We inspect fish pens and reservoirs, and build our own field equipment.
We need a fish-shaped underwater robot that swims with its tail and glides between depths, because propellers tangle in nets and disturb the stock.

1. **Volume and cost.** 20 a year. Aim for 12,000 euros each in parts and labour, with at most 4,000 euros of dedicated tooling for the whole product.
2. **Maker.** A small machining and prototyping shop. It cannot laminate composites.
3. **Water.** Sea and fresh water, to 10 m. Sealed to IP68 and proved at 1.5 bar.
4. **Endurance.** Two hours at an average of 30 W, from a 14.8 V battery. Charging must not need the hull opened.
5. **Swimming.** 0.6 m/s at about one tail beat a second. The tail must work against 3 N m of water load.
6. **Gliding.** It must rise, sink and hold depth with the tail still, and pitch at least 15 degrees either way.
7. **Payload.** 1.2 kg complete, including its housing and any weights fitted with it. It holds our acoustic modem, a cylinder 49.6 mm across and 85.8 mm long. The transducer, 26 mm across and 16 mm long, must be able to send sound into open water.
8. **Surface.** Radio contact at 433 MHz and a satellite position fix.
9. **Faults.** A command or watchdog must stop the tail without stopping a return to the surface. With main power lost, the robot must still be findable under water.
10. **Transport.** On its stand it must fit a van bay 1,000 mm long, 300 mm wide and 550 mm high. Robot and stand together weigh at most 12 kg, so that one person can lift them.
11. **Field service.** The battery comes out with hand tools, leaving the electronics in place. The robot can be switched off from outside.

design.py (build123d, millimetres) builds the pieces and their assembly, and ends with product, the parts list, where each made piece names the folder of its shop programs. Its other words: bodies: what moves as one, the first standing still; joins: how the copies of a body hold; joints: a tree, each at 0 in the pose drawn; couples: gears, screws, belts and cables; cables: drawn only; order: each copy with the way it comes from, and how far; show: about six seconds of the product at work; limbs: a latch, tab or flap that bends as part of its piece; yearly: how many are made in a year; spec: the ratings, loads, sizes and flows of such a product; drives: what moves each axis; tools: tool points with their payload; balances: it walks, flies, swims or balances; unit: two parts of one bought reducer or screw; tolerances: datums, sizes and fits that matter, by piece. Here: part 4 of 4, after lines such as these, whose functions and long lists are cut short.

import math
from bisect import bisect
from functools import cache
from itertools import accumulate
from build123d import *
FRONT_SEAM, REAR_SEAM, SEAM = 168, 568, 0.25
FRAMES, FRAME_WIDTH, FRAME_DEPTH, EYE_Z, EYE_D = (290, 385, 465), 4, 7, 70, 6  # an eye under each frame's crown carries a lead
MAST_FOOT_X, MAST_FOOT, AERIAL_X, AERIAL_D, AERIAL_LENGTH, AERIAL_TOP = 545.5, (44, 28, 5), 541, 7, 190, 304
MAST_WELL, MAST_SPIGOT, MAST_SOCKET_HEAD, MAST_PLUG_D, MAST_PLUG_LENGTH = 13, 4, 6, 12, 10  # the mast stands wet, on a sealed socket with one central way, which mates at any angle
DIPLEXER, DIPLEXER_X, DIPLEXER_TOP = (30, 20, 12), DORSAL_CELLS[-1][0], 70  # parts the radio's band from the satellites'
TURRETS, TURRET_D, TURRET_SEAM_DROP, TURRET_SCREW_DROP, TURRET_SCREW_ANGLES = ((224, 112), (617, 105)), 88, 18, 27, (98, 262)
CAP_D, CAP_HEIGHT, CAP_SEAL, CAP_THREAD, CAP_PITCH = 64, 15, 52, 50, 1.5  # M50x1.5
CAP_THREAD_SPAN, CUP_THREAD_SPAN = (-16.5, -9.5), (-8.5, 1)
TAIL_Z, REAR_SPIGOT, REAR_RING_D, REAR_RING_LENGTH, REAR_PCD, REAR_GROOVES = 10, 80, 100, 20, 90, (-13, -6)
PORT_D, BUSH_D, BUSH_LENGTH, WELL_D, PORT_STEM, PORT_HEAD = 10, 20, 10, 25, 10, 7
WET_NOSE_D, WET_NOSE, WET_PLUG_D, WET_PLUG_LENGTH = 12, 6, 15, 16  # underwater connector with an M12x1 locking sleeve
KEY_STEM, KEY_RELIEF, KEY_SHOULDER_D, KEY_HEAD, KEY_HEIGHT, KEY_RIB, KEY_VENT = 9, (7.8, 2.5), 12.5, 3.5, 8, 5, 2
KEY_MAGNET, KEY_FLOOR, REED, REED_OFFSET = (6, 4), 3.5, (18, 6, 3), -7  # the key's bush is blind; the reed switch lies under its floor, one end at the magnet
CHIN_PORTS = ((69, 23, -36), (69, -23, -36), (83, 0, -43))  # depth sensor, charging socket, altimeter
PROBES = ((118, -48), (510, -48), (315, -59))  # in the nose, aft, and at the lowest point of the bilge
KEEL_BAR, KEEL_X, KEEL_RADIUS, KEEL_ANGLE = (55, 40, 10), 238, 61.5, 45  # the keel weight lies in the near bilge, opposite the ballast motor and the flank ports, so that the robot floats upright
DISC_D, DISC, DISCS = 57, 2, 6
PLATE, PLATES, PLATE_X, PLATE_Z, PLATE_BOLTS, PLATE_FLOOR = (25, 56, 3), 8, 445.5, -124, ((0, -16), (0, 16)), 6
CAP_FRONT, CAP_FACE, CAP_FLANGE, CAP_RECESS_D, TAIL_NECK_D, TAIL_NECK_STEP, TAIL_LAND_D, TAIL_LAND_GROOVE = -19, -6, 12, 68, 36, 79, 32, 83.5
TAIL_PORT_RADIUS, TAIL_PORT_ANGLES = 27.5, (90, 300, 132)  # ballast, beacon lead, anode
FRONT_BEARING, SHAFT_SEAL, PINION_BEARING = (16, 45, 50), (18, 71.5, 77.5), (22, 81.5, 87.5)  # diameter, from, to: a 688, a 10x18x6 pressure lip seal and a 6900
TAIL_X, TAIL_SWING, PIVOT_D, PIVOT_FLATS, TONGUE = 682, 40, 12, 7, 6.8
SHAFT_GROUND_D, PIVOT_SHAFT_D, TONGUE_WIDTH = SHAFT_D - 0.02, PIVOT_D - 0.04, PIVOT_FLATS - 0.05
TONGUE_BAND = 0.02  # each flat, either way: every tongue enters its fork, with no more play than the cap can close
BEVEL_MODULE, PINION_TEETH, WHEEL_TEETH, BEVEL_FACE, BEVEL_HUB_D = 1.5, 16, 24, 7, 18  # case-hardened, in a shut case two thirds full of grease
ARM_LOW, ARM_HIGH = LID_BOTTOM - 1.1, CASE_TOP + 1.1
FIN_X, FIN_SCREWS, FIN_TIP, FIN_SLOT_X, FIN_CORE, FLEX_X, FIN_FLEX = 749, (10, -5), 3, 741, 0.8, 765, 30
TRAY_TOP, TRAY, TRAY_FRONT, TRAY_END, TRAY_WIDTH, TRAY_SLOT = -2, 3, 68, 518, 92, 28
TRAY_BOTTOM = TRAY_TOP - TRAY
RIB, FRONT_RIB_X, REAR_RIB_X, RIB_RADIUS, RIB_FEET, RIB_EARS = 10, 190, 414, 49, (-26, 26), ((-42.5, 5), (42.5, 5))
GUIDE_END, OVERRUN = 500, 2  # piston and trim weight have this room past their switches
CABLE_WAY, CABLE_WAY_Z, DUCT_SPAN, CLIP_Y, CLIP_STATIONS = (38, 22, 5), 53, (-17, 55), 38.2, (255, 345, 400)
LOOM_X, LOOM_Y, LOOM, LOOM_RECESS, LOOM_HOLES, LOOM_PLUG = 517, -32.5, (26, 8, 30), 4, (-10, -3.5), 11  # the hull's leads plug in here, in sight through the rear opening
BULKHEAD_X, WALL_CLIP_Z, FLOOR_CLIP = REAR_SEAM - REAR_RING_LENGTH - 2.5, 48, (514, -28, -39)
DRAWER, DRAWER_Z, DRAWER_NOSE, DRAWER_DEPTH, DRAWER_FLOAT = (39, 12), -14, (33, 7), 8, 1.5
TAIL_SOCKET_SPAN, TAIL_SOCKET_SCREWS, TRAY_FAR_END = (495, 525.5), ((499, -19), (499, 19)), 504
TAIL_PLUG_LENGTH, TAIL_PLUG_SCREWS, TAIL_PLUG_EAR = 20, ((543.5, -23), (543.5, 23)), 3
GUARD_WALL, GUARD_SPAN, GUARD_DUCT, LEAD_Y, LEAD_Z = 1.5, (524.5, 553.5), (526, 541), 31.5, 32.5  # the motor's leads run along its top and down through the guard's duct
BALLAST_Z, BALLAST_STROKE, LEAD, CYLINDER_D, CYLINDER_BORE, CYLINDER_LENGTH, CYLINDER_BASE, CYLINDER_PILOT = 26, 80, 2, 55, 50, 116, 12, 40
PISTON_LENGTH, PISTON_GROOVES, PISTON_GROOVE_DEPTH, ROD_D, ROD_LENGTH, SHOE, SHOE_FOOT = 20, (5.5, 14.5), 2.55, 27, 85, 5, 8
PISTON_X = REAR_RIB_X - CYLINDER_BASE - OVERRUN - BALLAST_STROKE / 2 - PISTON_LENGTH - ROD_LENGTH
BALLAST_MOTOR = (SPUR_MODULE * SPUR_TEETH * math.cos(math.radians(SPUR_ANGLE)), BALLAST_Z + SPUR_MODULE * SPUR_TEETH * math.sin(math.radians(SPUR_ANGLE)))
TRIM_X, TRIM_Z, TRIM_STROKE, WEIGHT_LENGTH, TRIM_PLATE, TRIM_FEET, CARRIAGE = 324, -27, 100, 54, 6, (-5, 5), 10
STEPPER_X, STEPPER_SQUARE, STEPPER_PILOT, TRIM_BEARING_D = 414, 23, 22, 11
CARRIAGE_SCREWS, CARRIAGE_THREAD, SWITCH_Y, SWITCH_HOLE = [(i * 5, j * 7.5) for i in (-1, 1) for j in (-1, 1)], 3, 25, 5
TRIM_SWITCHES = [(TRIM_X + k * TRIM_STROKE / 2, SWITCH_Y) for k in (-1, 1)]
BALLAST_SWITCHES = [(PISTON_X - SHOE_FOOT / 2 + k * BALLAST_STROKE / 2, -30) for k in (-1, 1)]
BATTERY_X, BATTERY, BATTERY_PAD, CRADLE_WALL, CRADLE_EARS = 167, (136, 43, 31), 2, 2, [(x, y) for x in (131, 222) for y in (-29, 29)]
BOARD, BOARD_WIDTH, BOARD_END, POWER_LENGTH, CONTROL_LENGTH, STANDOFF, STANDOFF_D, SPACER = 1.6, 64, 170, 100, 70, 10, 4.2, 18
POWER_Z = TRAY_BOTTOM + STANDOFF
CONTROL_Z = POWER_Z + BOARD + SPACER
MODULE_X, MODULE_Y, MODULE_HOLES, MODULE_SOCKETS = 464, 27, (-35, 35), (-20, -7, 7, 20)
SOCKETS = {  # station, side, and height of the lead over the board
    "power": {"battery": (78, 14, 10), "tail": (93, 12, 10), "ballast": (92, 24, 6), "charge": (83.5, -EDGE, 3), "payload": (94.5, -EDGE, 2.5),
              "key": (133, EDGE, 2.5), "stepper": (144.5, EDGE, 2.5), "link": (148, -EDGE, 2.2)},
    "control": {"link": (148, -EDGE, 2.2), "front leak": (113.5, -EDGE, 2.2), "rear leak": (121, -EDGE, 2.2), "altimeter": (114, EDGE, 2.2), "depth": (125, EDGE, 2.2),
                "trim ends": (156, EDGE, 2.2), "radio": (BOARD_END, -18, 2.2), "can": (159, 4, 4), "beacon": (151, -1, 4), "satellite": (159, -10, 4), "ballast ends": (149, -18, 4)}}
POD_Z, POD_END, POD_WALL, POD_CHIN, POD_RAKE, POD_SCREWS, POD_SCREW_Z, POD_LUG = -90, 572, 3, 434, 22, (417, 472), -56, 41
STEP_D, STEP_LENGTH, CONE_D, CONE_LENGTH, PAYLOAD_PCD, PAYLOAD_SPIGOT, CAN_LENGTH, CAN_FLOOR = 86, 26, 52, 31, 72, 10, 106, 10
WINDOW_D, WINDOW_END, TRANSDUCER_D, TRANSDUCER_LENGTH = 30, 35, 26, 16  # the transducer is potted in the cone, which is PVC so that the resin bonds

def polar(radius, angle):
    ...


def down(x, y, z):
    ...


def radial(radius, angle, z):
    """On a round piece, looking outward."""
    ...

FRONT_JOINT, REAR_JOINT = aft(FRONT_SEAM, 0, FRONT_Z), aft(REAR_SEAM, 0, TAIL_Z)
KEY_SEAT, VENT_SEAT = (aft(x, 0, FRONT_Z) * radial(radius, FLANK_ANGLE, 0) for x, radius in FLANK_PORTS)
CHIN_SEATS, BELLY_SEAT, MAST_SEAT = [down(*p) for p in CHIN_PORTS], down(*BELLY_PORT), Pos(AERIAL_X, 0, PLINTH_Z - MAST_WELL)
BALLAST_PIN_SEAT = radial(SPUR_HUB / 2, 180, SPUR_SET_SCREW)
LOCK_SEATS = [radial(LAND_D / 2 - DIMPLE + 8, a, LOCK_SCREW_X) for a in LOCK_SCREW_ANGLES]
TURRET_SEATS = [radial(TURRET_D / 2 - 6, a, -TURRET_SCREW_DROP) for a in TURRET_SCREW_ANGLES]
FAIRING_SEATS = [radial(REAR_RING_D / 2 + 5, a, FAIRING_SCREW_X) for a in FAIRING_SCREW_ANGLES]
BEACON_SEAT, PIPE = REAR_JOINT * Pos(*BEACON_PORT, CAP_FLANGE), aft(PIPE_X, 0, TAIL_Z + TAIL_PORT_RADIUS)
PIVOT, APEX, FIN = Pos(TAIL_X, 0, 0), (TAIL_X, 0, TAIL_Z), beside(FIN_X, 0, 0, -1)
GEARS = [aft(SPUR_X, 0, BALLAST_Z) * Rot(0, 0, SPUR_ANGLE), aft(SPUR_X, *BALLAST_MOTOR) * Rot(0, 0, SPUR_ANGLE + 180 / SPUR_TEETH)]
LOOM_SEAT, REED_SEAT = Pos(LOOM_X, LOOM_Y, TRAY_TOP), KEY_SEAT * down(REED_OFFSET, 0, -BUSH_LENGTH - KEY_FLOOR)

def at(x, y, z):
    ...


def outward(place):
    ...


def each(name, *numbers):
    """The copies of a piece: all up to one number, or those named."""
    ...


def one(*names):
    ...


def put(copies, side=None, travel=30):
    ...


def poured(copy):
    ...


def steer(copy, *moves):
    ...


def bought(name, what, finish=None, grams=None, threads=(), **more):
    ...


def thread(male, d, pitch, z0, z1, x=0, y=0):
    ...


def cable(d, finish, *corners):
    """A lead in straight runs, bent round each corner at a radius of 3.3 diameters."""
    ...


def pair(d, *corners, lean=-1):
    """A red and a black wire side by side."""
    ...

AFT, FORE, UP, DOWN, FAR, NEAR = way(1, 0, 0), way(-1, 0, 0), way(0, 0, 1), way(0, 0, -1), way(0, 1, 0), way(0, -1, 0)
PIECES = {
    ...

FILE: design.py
    **bought("Spacer", "hexagon spacer M3x18, male-female", "brass", 4, [thread(True, 3, 0.5, 0, -6), thread(False, 3, 0.5, SPACER, SPACER - 6)]),
    **bought("Front lining", "self-adhesive rubber strip 10 x 3, 200 long", "black rubber", 7, material="rubber EPDM"),
    **bought("Rear lining", "self-adhesive rubber strip 10 x 3, 85 long", "black rubber", 3, material="rubber EPDM"),
}
PIECES["Pod screw"]["finish"] = "blackened steel"
PIECES["Port bush"]["threads"] = [thread(False, PORT_D, 1.5, 0, -BUSH_LENGTH)]
PIECES["Magnetic key"]["threads"] = [thread(True, PORT_D, 1.5, -KEY_RELIEF[1], -KEY_STEM)]
PIECES["Turret cup"]["threads"] = [thread(False, CAP_THREAD, CAP_PITCH, *CUP_THREAD_SPAN)]
PIECES["Turret cap"]["threads"] = [thread(True, CAP_THREAD, CAP_PITCH, *CAP_THREAD_SPAN)]

BODIES = {
    "hull": ["Hull-1"],
    "tail": one("Pivot shaft", "Bevel wheel", "Yoke", "Upper pivot cap", "Lower pivot cap", "Fin", "Fin core") + ["Gear pin-2"] + each("Pivot screw", 2) + each("Fin screw", 2) + each("Fin sleeve", 2),
    "drive shaft": one("Drive shaft", "Bevel pinion", "Gear pin", "Coupling", "Shaft key", "Tail motor shaft", "Encoder hub", "Tail bearing inner", "Pinion bearing inner") + each("Coupling screw", 2),
    "trim weight": one("Trim weight", "Carriage", "Trim nut") + ["Magnet-2"] + each("Weight screw", 4) + each("Trim nut screw", 2),
    "trim screw": one("Trim screw", "Trim bearing inner"),
    "piston": one("Piston", "Piston shoe", "Ballast nut", "Magnet") + each("Piston seal", 2) + each("Ballast nut screw", 2),
    "ballast screw": one("Ballast screw", "Spur gear", "Gear set screw", "Ballast pin", "Ballast bearing inner", "Thrust shaft washer"),
    "ballast motor": ["Ballast motor shaft-1", "Spur gear-2", "Gear set screw-2"],
}


def joined(how, base, copies):
    return [[copy, base, how] for copy in copies]


JOINS = [
    *joined("glue", "Hull-1", one("Front ring", "Rear ring", "Left wing", "Right wing", "Turret cup", "Reed switch") + each("Wing pin", 4) + each("Port bush", 4, 5, 6, 7)
            + one("Keel weight", "Diplexer") + each("Leak probe", 2, 3) + each("Cable clip", 7, 8)),
    *joined("glue", "Nose-1", one("Nose ring", "Nose weight", "Leak probe") + each("Port bush", 3)),
    *joined("glue", "Left wing-1", each("Wing pin", 2) + one("Left wing foam")), *joined("glue", "Right wing-1", each("Wing pin", 3, 4) + one("Right wing foam")),
    *joined("glue", "Mast-1", one("Aerial", "Mast plug")), *joined("glue", "Payload cap-1", one("Transducer", "Transducer potting")), ["Transducer-1", "Transducer potting-1", "glue"],
    ["Key magnet-1", "Magnetic key-1", "glue"], ["Loom plug-1", "Loom socket-1", "snap"], ["Satellite receiver-1", "Turret cup-1", "glue"], ["Acoustic beacon-1", "Turret cup-2", "glue"], ["Cable duct-1", "Front rib-1", "glue"],
    ["Ballast pipe-1", "Tail cap-1", "glue"],
    *joined("glue", "Hull-1", each("Turret screw", 2)),  # potted with the front cup, so that their holes stay dry
    *joined("glue", "Tray-1", one("Battery pad") + each("Cable clip", 6)), *joined("press", "Tray-1", each("Standoff", 6)),
    *joined("press", "Hull-1", each("Insert M3", 8) + each("Insert M4", 2)), *joined("press", "Pod-1", each("Insert M4", 3, 4, 5, 6)),  # knurled, and melted in
    ["Dowel-1", "Rear ring-1", "press"], *joined("press", "Tail cap-1", each("Dowel", 2, 3) + one("Tail bearing outer", "Pinion bearing outer", "Shaft seal")),
    *joined("press", "Drive shaft-1", one("Pinion bearing inner", "Gear pin", "Shaft key")), *joined("glue", "Drive shaft-1", one("Encoder hub", "Tail bearing inner")),
    ["Gear pin-2", "Pivot shaft-1", "press"], ["Gear pin-1", "Bevel pinion-1", "press"], ["Gear pin-2", "Bevel wheel-1", "press"],
    *joined("clamp", "Coupling-1", one("Drive shaft", "Tail motor shaft")),
    ["Pivot bush-1", "Gear case-1", "press"], ["Pivot bush-2", "Case lid-1", "press"], ["Fin-1", "Fin core-1", "overmould"],
    ["Ballast bearing outer-1", "Front rib-1", "press"], *joined("press", "Ballast screw-1", one("Ballast bearing inner", "Thrust shaft washer")),
    ["Ballast pin-1", "Ballast screw-1", "press"], ["Ballast pin-1", "Spur gear-1", "press"],
    ["Trim bearing outer-1", "End bracket-1", "press"], ["Trim bearing inner-1", "Trim screw-1", "press"],
    ["Magnet-1", "Piston shoe-1", "glue"], ["Magnet-2", "Trim weight-1", "glue"],
    # Screws that turn or shake are set with threadlocker, which also keeps the sea out of wet threads, and still undo with a key
    *joined("glue", "Pivot shaft-1", each("Pivot screw", 2)), *joined("glue", "Yoke-1", each("Fin screw", 2)), *joined("glue", "Coupling-1", each("Coupling screw", 2)),
    *joined("glue", "Tail cap-1", each("Case screw", 4) + each("Bracket screw", 2)), *joined("glue", "Tail motor-1", each("Gearhead screw", 4)),
    *joined("glue", "Motor bracket-1", each("Tail plug screw", 2)),
    *([f"Gear set screw-{k}", f"Spur gear-{k}", "glue"] for k in (1, 2)), *joined("glue", "Ballast motor-1", each("Ballast motor screw", 2)),
    *joined("glue", "Stepper-1", each("Stepper screw", 4)), *joined("glue", "Carriage-1", each("Weight screw", 4)), *joined("glue", "Nose ring-1", each("Nose lock screw", 4)),
    *(join for cradle_, strip in (one("Front cradle", "Front lining"), one("Rear cradle", "Rear lining")) for join in joined("glue", cradle_, [strip, *each("Stand rod", 2)])),
]

CHASSIS = [
    put("Tray-1"), put(each("Standoff", 6), DOWN), put(each("Cable clip", 6), DOWN),
    {"group": "trim unit", "steps": [
        put(one("Stepper", "Trim screw")), put("Stepper bracket-1", FORE, 200), put(each("Stepper screw", 4), FORE),
        {"group": "slide", "steps": [put("Trim weight-1"), put("Trim nut-1", AFT), put(each("Trim nut screw", 2), AFT), put("Magnet-2", UP), put(one("Rail", "Carriage"), UP), put(each("Weight screw", 4), DOWN)]},
        put("@slide", FORE, 170),  # the screw is wound through its nut
        {"group": "end support", "steps": [put("End bracket-1"), put(one("Trim bearing outer", "Trim bearing inner"), FORE)]}, put("@end support", FORE)]},
    put("@trim unit", DOWN), put(each("Trim bracket screw", 4), UP), put(each("Rail screw", 4), UP),
    put(each("Hall switch", 2), UP), put(each("Switch screw", 2), UP), put(each("Hall switch", 3, 4), DOWN), put(each("Switch screw", 3, 4), DOWN),
    {"group": "ballast unit", "steps": [
        put(one("Ballast screw", "Ballast nut")), {"group": "shoe", "steps": [put("Piston shoe-1"), put("Magnet-1", NEAR)]}, put("@shoe", AFT, 70),
        put("Piston-1", AFT, 70), put(each("Ballast nut screw", 2), FORE, 90), put("Piston seal-1", AFT), put("Piston seal-2", AFT),
        put(one("Thrust housing washer", "Thrust shaft washer"), FORE, 40),
        {"group": "front rib", "steps": [put("Front rib-1"), put(one("Ballast bearing outer", "Ballast bearing inner"), FORE), put(one("Ballast motor", "Ballast motor shaft"), AFT),
                                         put(each("Ballast motor screw", 2), FORE), put(each("Tie rod", 2), AFT), put(each("Tie screw", 2), FORE)]},
        put("@front rib", FORE, 250),
        put("Spur gear-1", FORE), put("Spur gear-2", FORE), *(put(copy, outward(gear * radial(0, 90, 0)), 10) for copy, gear in zip(each("Gear set screw", 2), GEARS)),
        put("Ballast pin-1", outward(GEARS[0] * BALLAST_PIN_SEAT)),
        {"group": "cylinder", "steps": [put("Ballast cylinder-1"), put("Rear rib-1", AFT), put(each("Cylinder screw", 4), AFT)]},
        put("@cylinder", AFT, 80), put(each("Tie screw", 3, 4), AFT)]},
    put("@ballast unit", UP), put(each("Rib screw", 4), DOWN), put("Cable duct-1", FORE, 80),
    put("Power board-1", UP), put(each("Spacer", 4), UP), put("Control board-1", UP), put(each("Board screw", 6), UP),
    put("Tail socket-1", DOWN), put(each("Tail socket screw", 2), UP),
    put(one("Servo drive", "Radio modem"), UP), put(each("Module screw", 4), UP), put("Loom socket-1", UP), put(each("Loom screw", 2), DOWN),
    put("Battery pad-1", DOWN), put("Battery cradle-1", DOWN, 40), put(each("Cradle screw", 4), DOWN),
]
TAIL_UNIT = [
    put("Tail cap-1"),
    put(one("Tail bearing outer", "Tail bearing inner"), AFT, 50), put("Shaft seal-1", AFT),
    {"group": "spindle", "steps": [put("Drive shaft-1"), put(one("Pinion bearing outer", "Pinion bearing inner"), AFT)]}, put("@spindle", AFT, 130),
    put("Bearing retainer-1", AFT), put("Bevel pinion-1", AFT), put("Gear pin-1", FAR), put("Case seal-1", AFT), put("Wet socket-1", AFT), put("Anode-1", AFT),
    put("Gear case-1", AFT, 55), put(each("Case screw", 2), FAR), put(each("Case screw", 3, 4), NEAR),
    {"group": "pivot", "steps": [put("Pivot shaft-1"), put("Bevel wheel-1", DOWN, 40), put("Gear pin-2", FAR)]}, put("@pivot", DOWN, 70),
    put("Lid seal-1", DOWN), put("Case lid-1", DOWN), put("Lid circlip-1", DOWN),  # the O-ring is folded in by hand, clear of the circlip's groove
    put("Pivot seal-1", UP), put("Pivot bush-1", UP), put("Pivot seal-2", DOWN), put("Pivot bush-2", DOWN),
    put(each("Dowel", 2, 3), FORE), put(one("Encoder", "Encoder hub"), FORE), put(each("Encoder screw", 2), FORE), put("Shaft key-1", NEAR, 10), put("Coupling-1", FORE), put("Coupling screw-2", UP, 12),
    {"group": "motor", "steps": [put("Motor bracket-1"), put(one("Tail motor", "Tail motor shaft"), FORE), put(each("Gearhead screw", 4), AFT)]},
    put("@motor", FORE, 50), put(each("Bracket screw", 2), FORE, 55), put("Coupling screw-1", UP), put("Tail cap seal-2", FORE), put("Tail cap seal-1", FORE),
    steer("Coupling guard-1", (-5, 0, 0), (0, 65, 0)), put("Tail plug-1", DOWN), put(each("Tail plug screw", 2), DOWN),
    put("Ballast pipe-1", FORE), put("Pipe seal-1", FORE, 10),
]


def turret(k, device, *lining_):
    return [{"group": f"turret {k}", "steps": [put(f"Turret cup-{k}"), put(f"Penetrator-{k}", DOWN), put(device, UP, 40),
                                                {"group": f"cap {k}", "steps": [put(f"Turret cap-{k}"), *lining_, put(f"Turret seal-{k}", DOWN)]}, put(f"@cap {k}", UP)]},
            put(f"@turret {k}", UP, 50), *(put(f"Turret screw-{2 * k - 1 + i}", outward(seat)) for i, seat in enumerate(TURRET_SEATS))]


def wing(name, side):
    return [{"group": name.lower(), "steps": [put(f"{name}-1"), poured(f"{name} foam-1")]}, put(f"@{name.lower()}", side, 60)]


ORDER = [
    put("Hull-1"), put(each("Insert M3", 4), UP), put(each("Insert M3", 5, 6), NEAR), put(each("Insert M3", 7, 8), FAR), put(each("Insert M4", 2), FORE, 60),
    steer("Keel weight-1", (0, *polar(30, 90 - KEEL_ANGLE)), (-130, 0, 0)), steer("Leak probe-2", (0, 0, 40), (90, 0, 0)), steer("Leak probe-3", (0, 0, 40), (-200, 0, 0)), steer("Reed switch-1", (0, -40, 30), (-130, 0, 0)),
    steer("Diplexer-1", (0, 0, -35), (90, 0, 0)), steer("Cable clip-7", (-2, 0, 0), (0, 25, -25), (50, 0, 0)), steer("Cable clip-8", (0, 0, 10), (0, 20, 20), (70, 0, 0)),
    put("Port bush-4", DOWN), put("Wet socket-2", DOWN), put("Port bush-5", UP), put("Mast socket-1", UP), put("Port bush-6", outward(VENT_SEAT)), put("Vent plug-1", outward(VENT_SEAT)),
    put("Port bush-7", outward(KEY_SEAT)), put("Front ring-1", FORE), put("Rear ring-1", AFT), put("Dowel-1", AFT),
    put(each("Wing pin", 2), NEAR), *wing("Left wing", NEAR), put(each("Wing pin", 3, 4), FAR), *wing("Right wing", FAR), *turret(1, "Satellite receiver-1"),
    {"group": "chassis", "steps": CHASSIS}, put("@chassis", FORE, 400), put(each("Chassis screw", 2), FORE, 60),
    put("Battery-1", FORE, 170), put("Battery stop-1", DOWN), put(each("Cradle screw", 5, 6), DOWN),
    steer("Loom plug-1", (6, 0, 0), (0, 20, 0), (50, 0, 0)), {"group": "tail unit", "steps": TAIL_UNIT}, put("@tail unit", AFT, 160), put(each("Tail cap screw", 6), AFT),
    {"group": "mast", "steps": [put("Mast-1"), put("Aerial-1", UP, 180), put("Mast plug-1", DOWN)]}, put("@mast", UP, 100), put(each("Mast screw", 4), UP, 12),
    put("Nose seal-2", FORE, 120), put("Nose seal-1", FORE, 120),
    {"group": "nose", "steps": [put("Nose-1"), put("Nose weight-1", AFT, 160), *(put(copy, AFT, 120) for copy in each("Nose disc", DISCS)), put("Disc screw-1", AFT, 120),
                                put(each("Port bush", 3), DOWN), put(one("Depth sensor", "Charging socket", "Altimeter"), DOWN),
                                steer("Leak probe-1", (0, 0, 30), (80, 0, 0)), put("Nose ring-1", AFT)]},
    put("@nose", FORE, 120), *(put(f"Nose lock screw-{k + 1}", outward(FRONT_JOINT * seat), 20) for k, seat in enumerate(LOCK_SEATS)),
    {"group": "fairing", "steps": [put("Tail fairing-1"), *turret(2, "Acoustic beacon-1", poured("Beacon gel-1"))]}, put("Wet plug-1", AFT, 10), put("@fairing", AFT, 140),
    *(put(f"Fairing screw-{k + 1}", outward(REAR_JOINT * seat), 55) for k, seat in enumerate(FAIRING_SEATS)),
    put("Yoke-1", AFT, 50), put("Upper pivot cap-1", UP), put("Pivot screw-1", UP), put("Lower pivot cap-1", DOWN), put("Pivot screw-2", DOWN),
    {"group": "fin", "steps": [put("Fin core-1"), put("Fin-1", AFT), put(each("Fin sleeve", 2), NEAR)]}, put("@fin", AFT), put(each("Fin screw", 2), NEAR),
    {"group": "pod", "steps": [put("Pod-1"), put(each("Insert M4", 3, 4, 5, 6), AFT), put(each("Plate bolt", 2), DOWN, 50),
                               *(put(copy, UP, 100) for copy in each("Ballast plate", PLATES)), put(each("Plate nut", 2), UP, 60),
                               {"group": "can", "steps": [put("Payload can-1"), put("Penetrator-3", FORE), put("Acoustic modem-1", AFT, 110)]}, put("@can", AFT, 120),
                               {"group": "payload cap", "steps": [put("Payload cap-1"), put("Transducer-1", FORE, 50), poured("Transducer potting-1"), put("Payload seal-1", FORE)]},
                               put("@payload cap", AFT, 40), put(each("Payload screw", 4), AFT, 40)]},
    put("Wet plug-2", DOWN, 10), put("@pod", DOWN, 40), put(each("Pod screw", 2), NEAR), put(each("Pod screw", 3, 4), FAR),
    {"group": "key", "steps": [put("Magnetic key-1"), *(put(copy, outward(KEY_SEAT * down(0, 0, 0))) for copy in one("Key magnet", "Key friction ring"))]}, put("@key", outward(KEY_SEAT)),
    {"group": "stand", "steps": [put("Front cradle-1"), put(each("Stand rod", 2), [1, 0, 0]), put("Rear cradle-1", [1, 0, 0]), put(one("Front lining", "Rear lining"), [0, 0, 1], 80)]},
    put("@stand", [0, 0, -1], 100),  # the robot is lowered onto it
]


def socket(board, name):
    """Where a lead leaves its plug: over an upright socket, or at the board's edge."""
    x, y, rise = SOCKETS[board][name]
    return x, y, {"power": POWER_Z, "control": CONTROL_Z}[board] + BOARD + rise


def over(spot, z):
    return *spot[:2], z


def abreast(spot, y):
    return spot[0], y, spot[2]


def along(spot, x):
    return x, *spot[1:]


def phase(k):
    """The two runs of one of the tail motor's wires: from the drive to the tail socket, and from the tail plug to the motor."""
    step = 2.5 * k
    start, drop, x, y = (DRIVE[3][0] + 2.5 - step, MODULE_Y - 2), (TRAY_FAR_END + 2.5 + step, MODULE_Y + 1), GUARD_DUCT[0] + 3 + step, 15.8 - step
    side, rise = polar(15, math.degrees(math.atan2(LEAD_Z - TAIL_Z, y)))
    return [cable(2.3, RED, (*start, DRIVE[3][2]), (*start, 36 + step), (*drop, 36 + step), (*drop, DRAWER_Z + 2.5), (drop[0], DRAWER_SIDE, DRAWER_Z + 2.5)),
            cable(2.3, RED, (x, DRAWER_SIDE, DRAWER_Z), (x, LEAD_Y, DRAWER_Z), (x, LEAD_Y, LEAD_Z), (x, y, LEAD_Z), (446 + 2 * step, y, LEAD_Z), (438 + 2 * step, side, TAIL_Z + rise))]


POWER, CONTROL = ({name: socket(board, name) for name in SOCKETS[board]} for board in ("power", "control"))
DRIVE, RADIO = ([(MODULE_X + x, side * MODULE_Y, TRAY_TOP + 29) for x in MODULE_SOCKETS] for side in (1, -1))
DEPTH_SENSOR, CHARGER, ALTIMETER = ((x, y, z + 14) for x, y, z in CHIN_PORTS)
BEACON_IN, BELLY_IN, MAST_IN = (tuple((seat * Pos(0, 0, -PORT_STEM)).position) for seat in (BEACON_SEAT, BELLY_SEAT, MAST_SEAT))
BEACON_OUT, BELLY_OUT = (tuple((seat * Pos(0, y * WET_PLUG_D / 2, PORT_HEAD + WET_PLUG_LENGTH - 5)).position) for seat, y in ((BEACON_SEAT * Rot(0, 0, -90), 1), (BELLY_SEAT, -1)))
LOOM_TOP, LOOM_BACK, REED_END = TRAY_TOP + LOOM[2], LOOM_X + LOOM[0] / 2 + LOOM_PLUG, tuple((REED_SEAT * Pos(-REED[0] / 2, 0, REED[2] / 2)).position)
DRAWER_SIDE, DRAWER_BACK, DIPLEXER_Z = DRAWER[0] / 2, TAIL_SOCKET_SPAN[1] + DRAWER_FLOAT + TAIL_PLUG_LENGTH, DIPLEXER_TOP - DIPLEXER[2] / 2
LOW_SWITCHES = [(x + 2, y + 3.5, TRAY_BOTTOM - 2.5) for x, y in TRIM_SWITCHES]
HIGH_SWITCHES = [(x, y, TRAY_TOP + 5) for x, y in BALLAST_SWITCHES]
RED, DARK, GREY = "red rubber", "black rubber", "grey rubber"

# Rails. Battery 14.8 V through a 15 A fuse and the main transistor, which the reed switch turns on: with the magnetic key out, all is dead.
#   14.8 V 10 A, through the cut-off transistor: servo drive, which feeds the tail's encoders. The controller's watchdog or a radio command stops the tail; ballast and trim stay live.
#     Each of the motor's phases has a wire of 1 mm2 and a 15 A way in the drawer connector; Hall sensors and encoders have a screened lead of their own.
#   14.8 V 3 A: three DRV8871 bridges, two for the stepper (0.67 A a phase) and one for the ballast motor (2 A, and 12 V by its duty).
#   12 V 0.5 A from a TPS5430, through a self-resetting fuse: acoustic modem. It is dead until the controller turns it on, which it does only under water.
#   5 V 1 A from a TSR 1-2450: control board, radio, altimeter, ballast encoder, Hall switches. Beacon and satellite receiver, in the turrets, each hang on a limiter that holds a short to 0.25 A.
#   3.3 V 0.3 A from an AMS1117: controller, inertial and pressure sensors, depth sensor, leak probes.   The charging socket feeds the battery 2 A through a diode and the fuse, so its pins are dead.
#   The beacon pings on from its own cell when its 5 V fails.
# A grey or black lead drawn single is a sheathed cable of several cores, its return among them. Each ends in a keyed plug. There are no brakes: both lead screws lock themselves. No lead crosses a joint.
# Chassis and tail unit are wired on the bench, each lead cut to length, and meet in the drawer connector. The hull's leads lie in clips, and plug into the loom socket before the tail unit goes in.
# Mast, rear turret and pod unplug in the wet. Leads to the nose, the rear turret and the pod are 150 longer than drawn, so that these come off before they are unplugged
CABLES = [
    *pair(2.6, (BATTERY_X - BATTERY[0] / 2, 14, -14), (78, 14, -14), (78, 38.5, -14), (78, 38.5, 32), over(POWER["battery"], 32), POWER["battery"]),  # battery
    *pair(1.6, abreast(POWER["charge"], -28), abreast(POWER["charge"], -42.5), (83.5, -41, -11), over(CHARGER, -11), CHARGER),  # charging socket

    cable(3, DARK, POWER["key"], abreast(POWER["key"], 45), (133, 37, -21), (198, 37, -21), along(REED_END, 218), REED_END),  # reed switch
    *pair(2.6, POWER["tail"], over(POWER["tail"], 45), (130, 10.5, 47), (268, 10.5, 47), (294, 25.4, 44.6), (428, 25.4, 44.6), over(DRIVE[0], 42), DRIVE[0], lean=1),  # servo drive, power
    cable(2, GREY, CONTROL["can"], over(CONTROL["can"], 45), (208, 4, 45), (270, 5, 48), (298, 21.8, 47.3), (446, 21.8, 47.3), over(DRIVE[1], 42), DRIVE[1]),  # servo drive, CAN
    *phase(0), *phase(1), *phase(2),  # tail motor
    cable(3.5, GREY, DRIVE[2], over(DRIVE[2], 39), (490, 33, 39), (507, 33, 39), (507, 33, DRAWER_Z - 2.5), (507, DRAWER_SIDE, DRAWER_Z - 2.5)),  # its Hall sensors and both encoders
    cable(3.5, GREY, (538, DRAWER_SIDE, DRAWER_Z), (538, LEAD_Y, DRAWER_Z), (538, LEAD_Y, LEAD_Z), (538, 7.5, LEAD_Z), (437, 7.5, LEAD_Z), (430, 4.2, 22.3)),
    cable(2, GREY, (DRAWER_BACK, -7.3, DRAWER_Z), (558, -7.3, DRAWER_Z), (558, -7.3, -0.7)),  # absolute encoder
    cable(2.5, DARK, POWER["stepper"], abreast(POWER["stepper"], 42), (144.5, CLIP_Y, -12), (430, CLIP_Y, -12), (450, 32, TRIM_Z), (450, 14, TRIM_Z)),  # stepper
    cable(2.5, DARK, POWER["ballast"], over(POWER["ballast"], 41), (135, 15, 46), (250, 15, 46), (264, 22, 40), (284, 22, 40), (284, 22, 30.6)),  # ballast motor and encoder
    cable(1.5, GREY, CONTROL["trim ends"], abreast(CONTROL["trim ends"], 40), (156, CLIP_Y, -7.5), abreast(LOW_SWITCHES[0], CLIP_Y), LOW_SWITCHES[0]),  # front trim switch
    cable(1.5, GREY, (LOW_SWITCHES[0][0] + 3, SWITCH_Y, -7.5), (290, SWITCH_Y, -7.5), (305, CLIP_Y, -7.5), abreast(LOW_SWITCHES[1], CLIP_Y), LOW_SWITCHES[1]),  # rear trim switch
    cable(1.5, GREY, CONTROL["ballast ends"], over(CONTROL["ballast ends"], 40), (172, -28, 38), (186, -31, 17), over(HIGH_SWITCHES[0], 17), HIGH_SWITCHES[0]),  # front ballast switch
    cable(1.5, GREY, (HIGH_SWITCHES[0][0] + 3.5, -30, 3), (HIGH_SWITCHES[0][0] + 3.5, -30, 11), over(HIGH_SWITCHES[1], 11), HIGH_SWITCHES[1]),  # rear ballast switch
    cable(1.5, GREY, POWER["link"], abreast(POWER["link"], -40), abreast(CONTROL["link"], -40), CONTROL["link"]),  # flat cable between the boards
    cable(2.5, GREY, CONTROL["radio"], (179, *CONTROL["radio"][1:]), (187, -24, 25), (206, -24, 25), (260, -24, 42), (294, -27.3, 43.8), over(RADIO[0], 43.8), RADIO[0]),  # radio modem
    cable(2.8, DARK, RADIO[3], over(RADIO[3], 40), (517, -31, 40), (517, -31, LOOM_TOP)),  # radio aerial, coaxial
    cable(2.8, DARK, (LOOM_BACK - 3, LOOM_Y, LOOM_TOP), (LOOM_BACK - 3, LOOM_Y, DIPLEXER_Z), (DIPLEXER_X, -28, DIPLEXER_Z), (DIPLEXER_X, -DIPLEXER[1] / 2, DIPLEXER_Z)),
    cable(2.8, DARK, (DIPLEXER_X + DIPLEXER[0] / 2, 0, DIPLEXER_Z), over(MAST_IN, DIPLEXER_Z), MAST_IN),  # both bands, to the mast and inside it
    cable(2.8, DARK, over(MAST_IN, MAST_SEAT.position.Z + MAST_SOCKET_HEAD + MAST_PLUG_LENGTH), over(MAST_IN, AERIAL_TOP - AERIAL_LENGTH)),
    cable(1.8, DARK, (DIPLEXER_X - DIPLEXER[0] / 2, 1.5, DIPLEXER_Z), (485, 1.5, DIPLEXER_Z), (473, 1.5, EYE_Z), (TURRETS[0][0], 1.5, EYE_Z), (TURRETS[0][0], 1.5, TURRETS[0][1])),  # satellite aerial, coaxial
    cable(3, GREY, CONTROL["satellite"], over(CONTROL["satellite"], 47), (204, -10, 47), (TURRETS[0][0], -0.9, 62), (TURRETS[0][0], -0.9, TURRETS[0][1])),  # satellite receiver and compass
    cable(3, DARK, CONTROL["beacon"], over(CONTROL["beacon"], 47), (262, -1, 47), (292, -23.3, 46.3), (432, -23.3, 46.3), (480, 0, 48),
          (515, 8, 47), (515, 33, 39), (515, 33, DRAWER_Z - 2.5), (515, DRAWER_SIDE, DRAWER_Z - 2.5)),  # acoustic beacon
    cable(3, DARK, along(BEACON_IN, DRAWER_BACK), BEACON_IN),
    cable(3, DARK, BEACON_OUT, abreast(BEACON_OUT, 33), (BEACON_OUT[0], 33, 40), (TURRETS[1][0], 0, 54), (TURRETS[1][0], 0, TURRETS[1][1])),
    cable(3, DARK, POWER["payload"], abreast(POWER["payload"], -46), (100, -40, -12), (125, -CLIP_Y, -12), (480, -CLIP_Y, -12), (500, LOOM_Y, -14), (526, LOOM_Y, -14), (526, LOOM_Y, TRAY_TOP)),  # acoustic modem
    cable(3, DARK, (LOOM_BACK - 7, LOOM_Y, TRAY_TOP), (LOOM_BACK - 7, FLOOR_CLIP[1], -33), (480, FLOOR_CLIP[1], -33), over(BELLY_IN, -33), BELLY_IN),
    cable(3, DARK, BELLY_OUT, abreast(BELLY_OUT, -2), (447, 0, POD_Z), (POD_END - CAN_LENGTH + CAN_FLOOR + 14, 0, POD_Z)),
    *pair(1.5, (POD_END - PAYLOAD_SPIGOT, 0, POD_Z), (POD_END + WINDOW_END - TRANSDUCER_LENGTH, 0, POD_Z)),  # its transducer
    *pair(1.5, CONTROL["depth"], abreast(CONTROL["depth"], 48), (CONTROL["depth"][0], 48, 8), (82, 45, 7), (69, 41, -8), over(DEPTH_SENSOR, -11), DEPTH_SENSOR),  # depth sensor, on a five-way JST GH plug; its two signal wires run with these
    *pair(1.5, CONTROL["altimeter"], abreast(CONTROL["altimeter"], 42.5), (114, 41, -22), (92, 29, -20), over(ALTIMETER, -18.5), ALTIMETER),  # altimeter, likewise
    cable(1.5, GREY, CONTROL["front leak"], abreast(CONTROL["front leak"], -43), (113.5, -43, -22), (118, -29.5, -39.7), (118, -14, -45.6), (118, -4, -46.5)),  # front leak probe
    cable(1.5, GREY, CONTROL["rear leak"], abreast(CONTROL["rear leak"], -42), (121, -CLIP_Y, -7.5), (490, -CLIP_Y, -7.5), (512, -CLIP_Y, -9), (521, -35, -9), (521, -35, TRAY_TOP)),  # the hull's two leak probes, in parallel
    cable(1.5, GREY, (LOOM_BACK - 3, LOOM_Y, TRAY_TOP), (LOOM_BACK - 3, FLOOR_CLIP[1], -36), (503, FLOOR_CLIP[1], -36), (503, 0, -38), (503, 0, PROBES[1][1] + 3)),
    cable(1.5, GREY, (PROBES[1][0] - 10, 0, PROBES[1][1] + 1.5), (494, 0, PROBES[1][1] + 1.5), (475, 0, -52), (455, 0, -53.5), (385, 0, -57), (PROBES[2][0] + 10, 0, PROBES[2][1] + 1.5)),
]


def swimming(t):
    phase, flex = 2 * math.pi * t, -14 * math.cos(2 * math.pi * t) * min(t, 1, 6 - t)
    return {"tail": round(25 * math.sin(phase) + 15 * min(max(t - 3, 0), 1, 6 - t), 1), "fin flex": round(flex, 1), "core flex": round(flex, 1), "trim": -8.25 * t, "ballast": -3 * t}


TRIM_END, BALLAST_END = TRIM_STROKE / 2 + OVERRUN, BALLAST_STROKE / 2 + OVERRUN
product = {
    "name": "Gliding robot fish",
    "yearly": 20,
    "balances": True,
    "pieces": PIECES,
    "bodies": BODIES,
    "joins": JOINS,
    "joints": [
        {"name": "tail", "type": "hinge", "on": "hull", "moves": "tail", "at": at(*APEX), "axis": UP, "range": [-TAIL_SWING, TAIL_SWING]},
        {"name": "drive shaft", "type": "hinge", "on": "hull", "moves": "drive shaft", "at": at(REAR_SEAM + PINION_BEARING[1], 0, TAIL_Z), "axis": AFT},
        {"name": "trim", "type": "slide", "on": "hull", "moves": "trim weight", "at": at(TRIM_X, 0, TRIM_Z), "axis": AFT, "range": [-TRIM_END, TRIM_END]},
        {"name": "trim screw", "type": "hinge", "on": "hull", "moves": "trim screw", "at": at(STEPPER_X, 0, TRIM_Z), "axis": AFT},
        {"name": "ballast", "type": "slide", "on": "hull", "moves": "piston", "at": at(PISTON_X + ROD_LENGTH, 0, BALLAST_Z), "axis": AFT, "range": [-BALLAST_END, BALLAST_END]},
        {"name": "ballast screw", "type": "hinge", "on": "hull", "moves": "ballast screw", "at": at(FRONT_RIB_X, 0, BALLAST_Z), "axis": AFT},
        {"name": "ballast motor", "type": "hinge", "on": "hull", "moves": "ballast motor", "at": at(FRONT_RIB_X + RIB, *BALLAST_MOTOR), "axis": AFT},
    ],
    "limbs": [{"name": name, "of": copy, "box": [[FLEX_X - FIN_X, -160, -10], [160, 110, 10]], "at": at(FLEX_X, 0, 0), "axis": UP, "range": [-FIN_FLEX, FIN_FLEX]}
              for name, copy in (("fin flex", "Fin-1"), ("core flex", "Fin core-1"))],
    "couples": [
        {"follows": "drive shaft", "drive": "tail", "ratio": -WHEEL_TEETH / PINION_TEETH, "between": one("Bevel pinion", "Bevel wheel")},
        {"follows": "trim screw", "drive": "trim", "ratio": -360 / LEAD, "between": one("Trim screw", "Trim nut"), "unit": True},
        {"follows": "ballast screw", "drive": "ballast", "ratio": -360 / LEAD, "between": one("Ballast screw", "Ballast nut"), "unit": True},
        {"follows": "ballast motor", "drive": "ballast screw", "ratio": -1, "between": each("Spur gear", 2, 1)},
    ],
    "drives": [
        {"joint": "tail", "by": one("Tail motor", "Tail motor shaft"), "rated": 3, "peak": 6, "speed": 240, "brake": False},
        {"joint": "trim", "by": one("Stepper", "Trim screw"), "rated": 30, "peak": 60, "speed": 10, "brake": False},
        {"joint": "ballast", "by": one("Ballast motor", "Ballast motor shaft"), "rated": 600, "peak": 900, "speed": 3, "brake": False},
    ],
    "tools": [{"on": "Pod-1", "at": at(POD_END - CAN_LENGTH / 2, 0, POD_Z), "payload_kg": 1.2}],  # the pod as drawn is this payload; no more is carried on top of it
    "tolerances": {"Pivot shaft": {"features": [{"at": [0, side * TONGUE_WIDTH / 2, z], "place": TONGUE_BAND} for side in (-1, 1) for z in (ARM_LOW - TONGUE / 2, ARM_HIGH + TONGUE / 2)]}},
    "cables": CABLES,
    "order": ORDER,
    "show": [{"move": swimming(k / 8), "seconds": 1 / 8, "steady": True} for k in range(1, 49)],
    "spec": {"grams": 10400,  # an estimate: a sealed fish of this size displaces about 10 kg of water, and the stand adds 0.4
             "volts": 14.8, "watts": 30, "run_hours": 2, "ip": 68,
             "loads": [{"joint": "tail", "newton_metres": 3}, {"in": "Ballast cylinder-1", "bar": 1.5}],  # it works to 10 m, and is proved at 1.5 bar
             "flows": [{"of": "sea water", "bar": 1.5, "in": at(REAR_SEAM + CAP_FLANGE - 2, 0, TAIL_Z + TAIL_PORT_RADIUS), "out": at(REAR_RIB_X - CYLINDER_BASE - 10, 0, BALLAST_Z), "bore": 3}]},
}
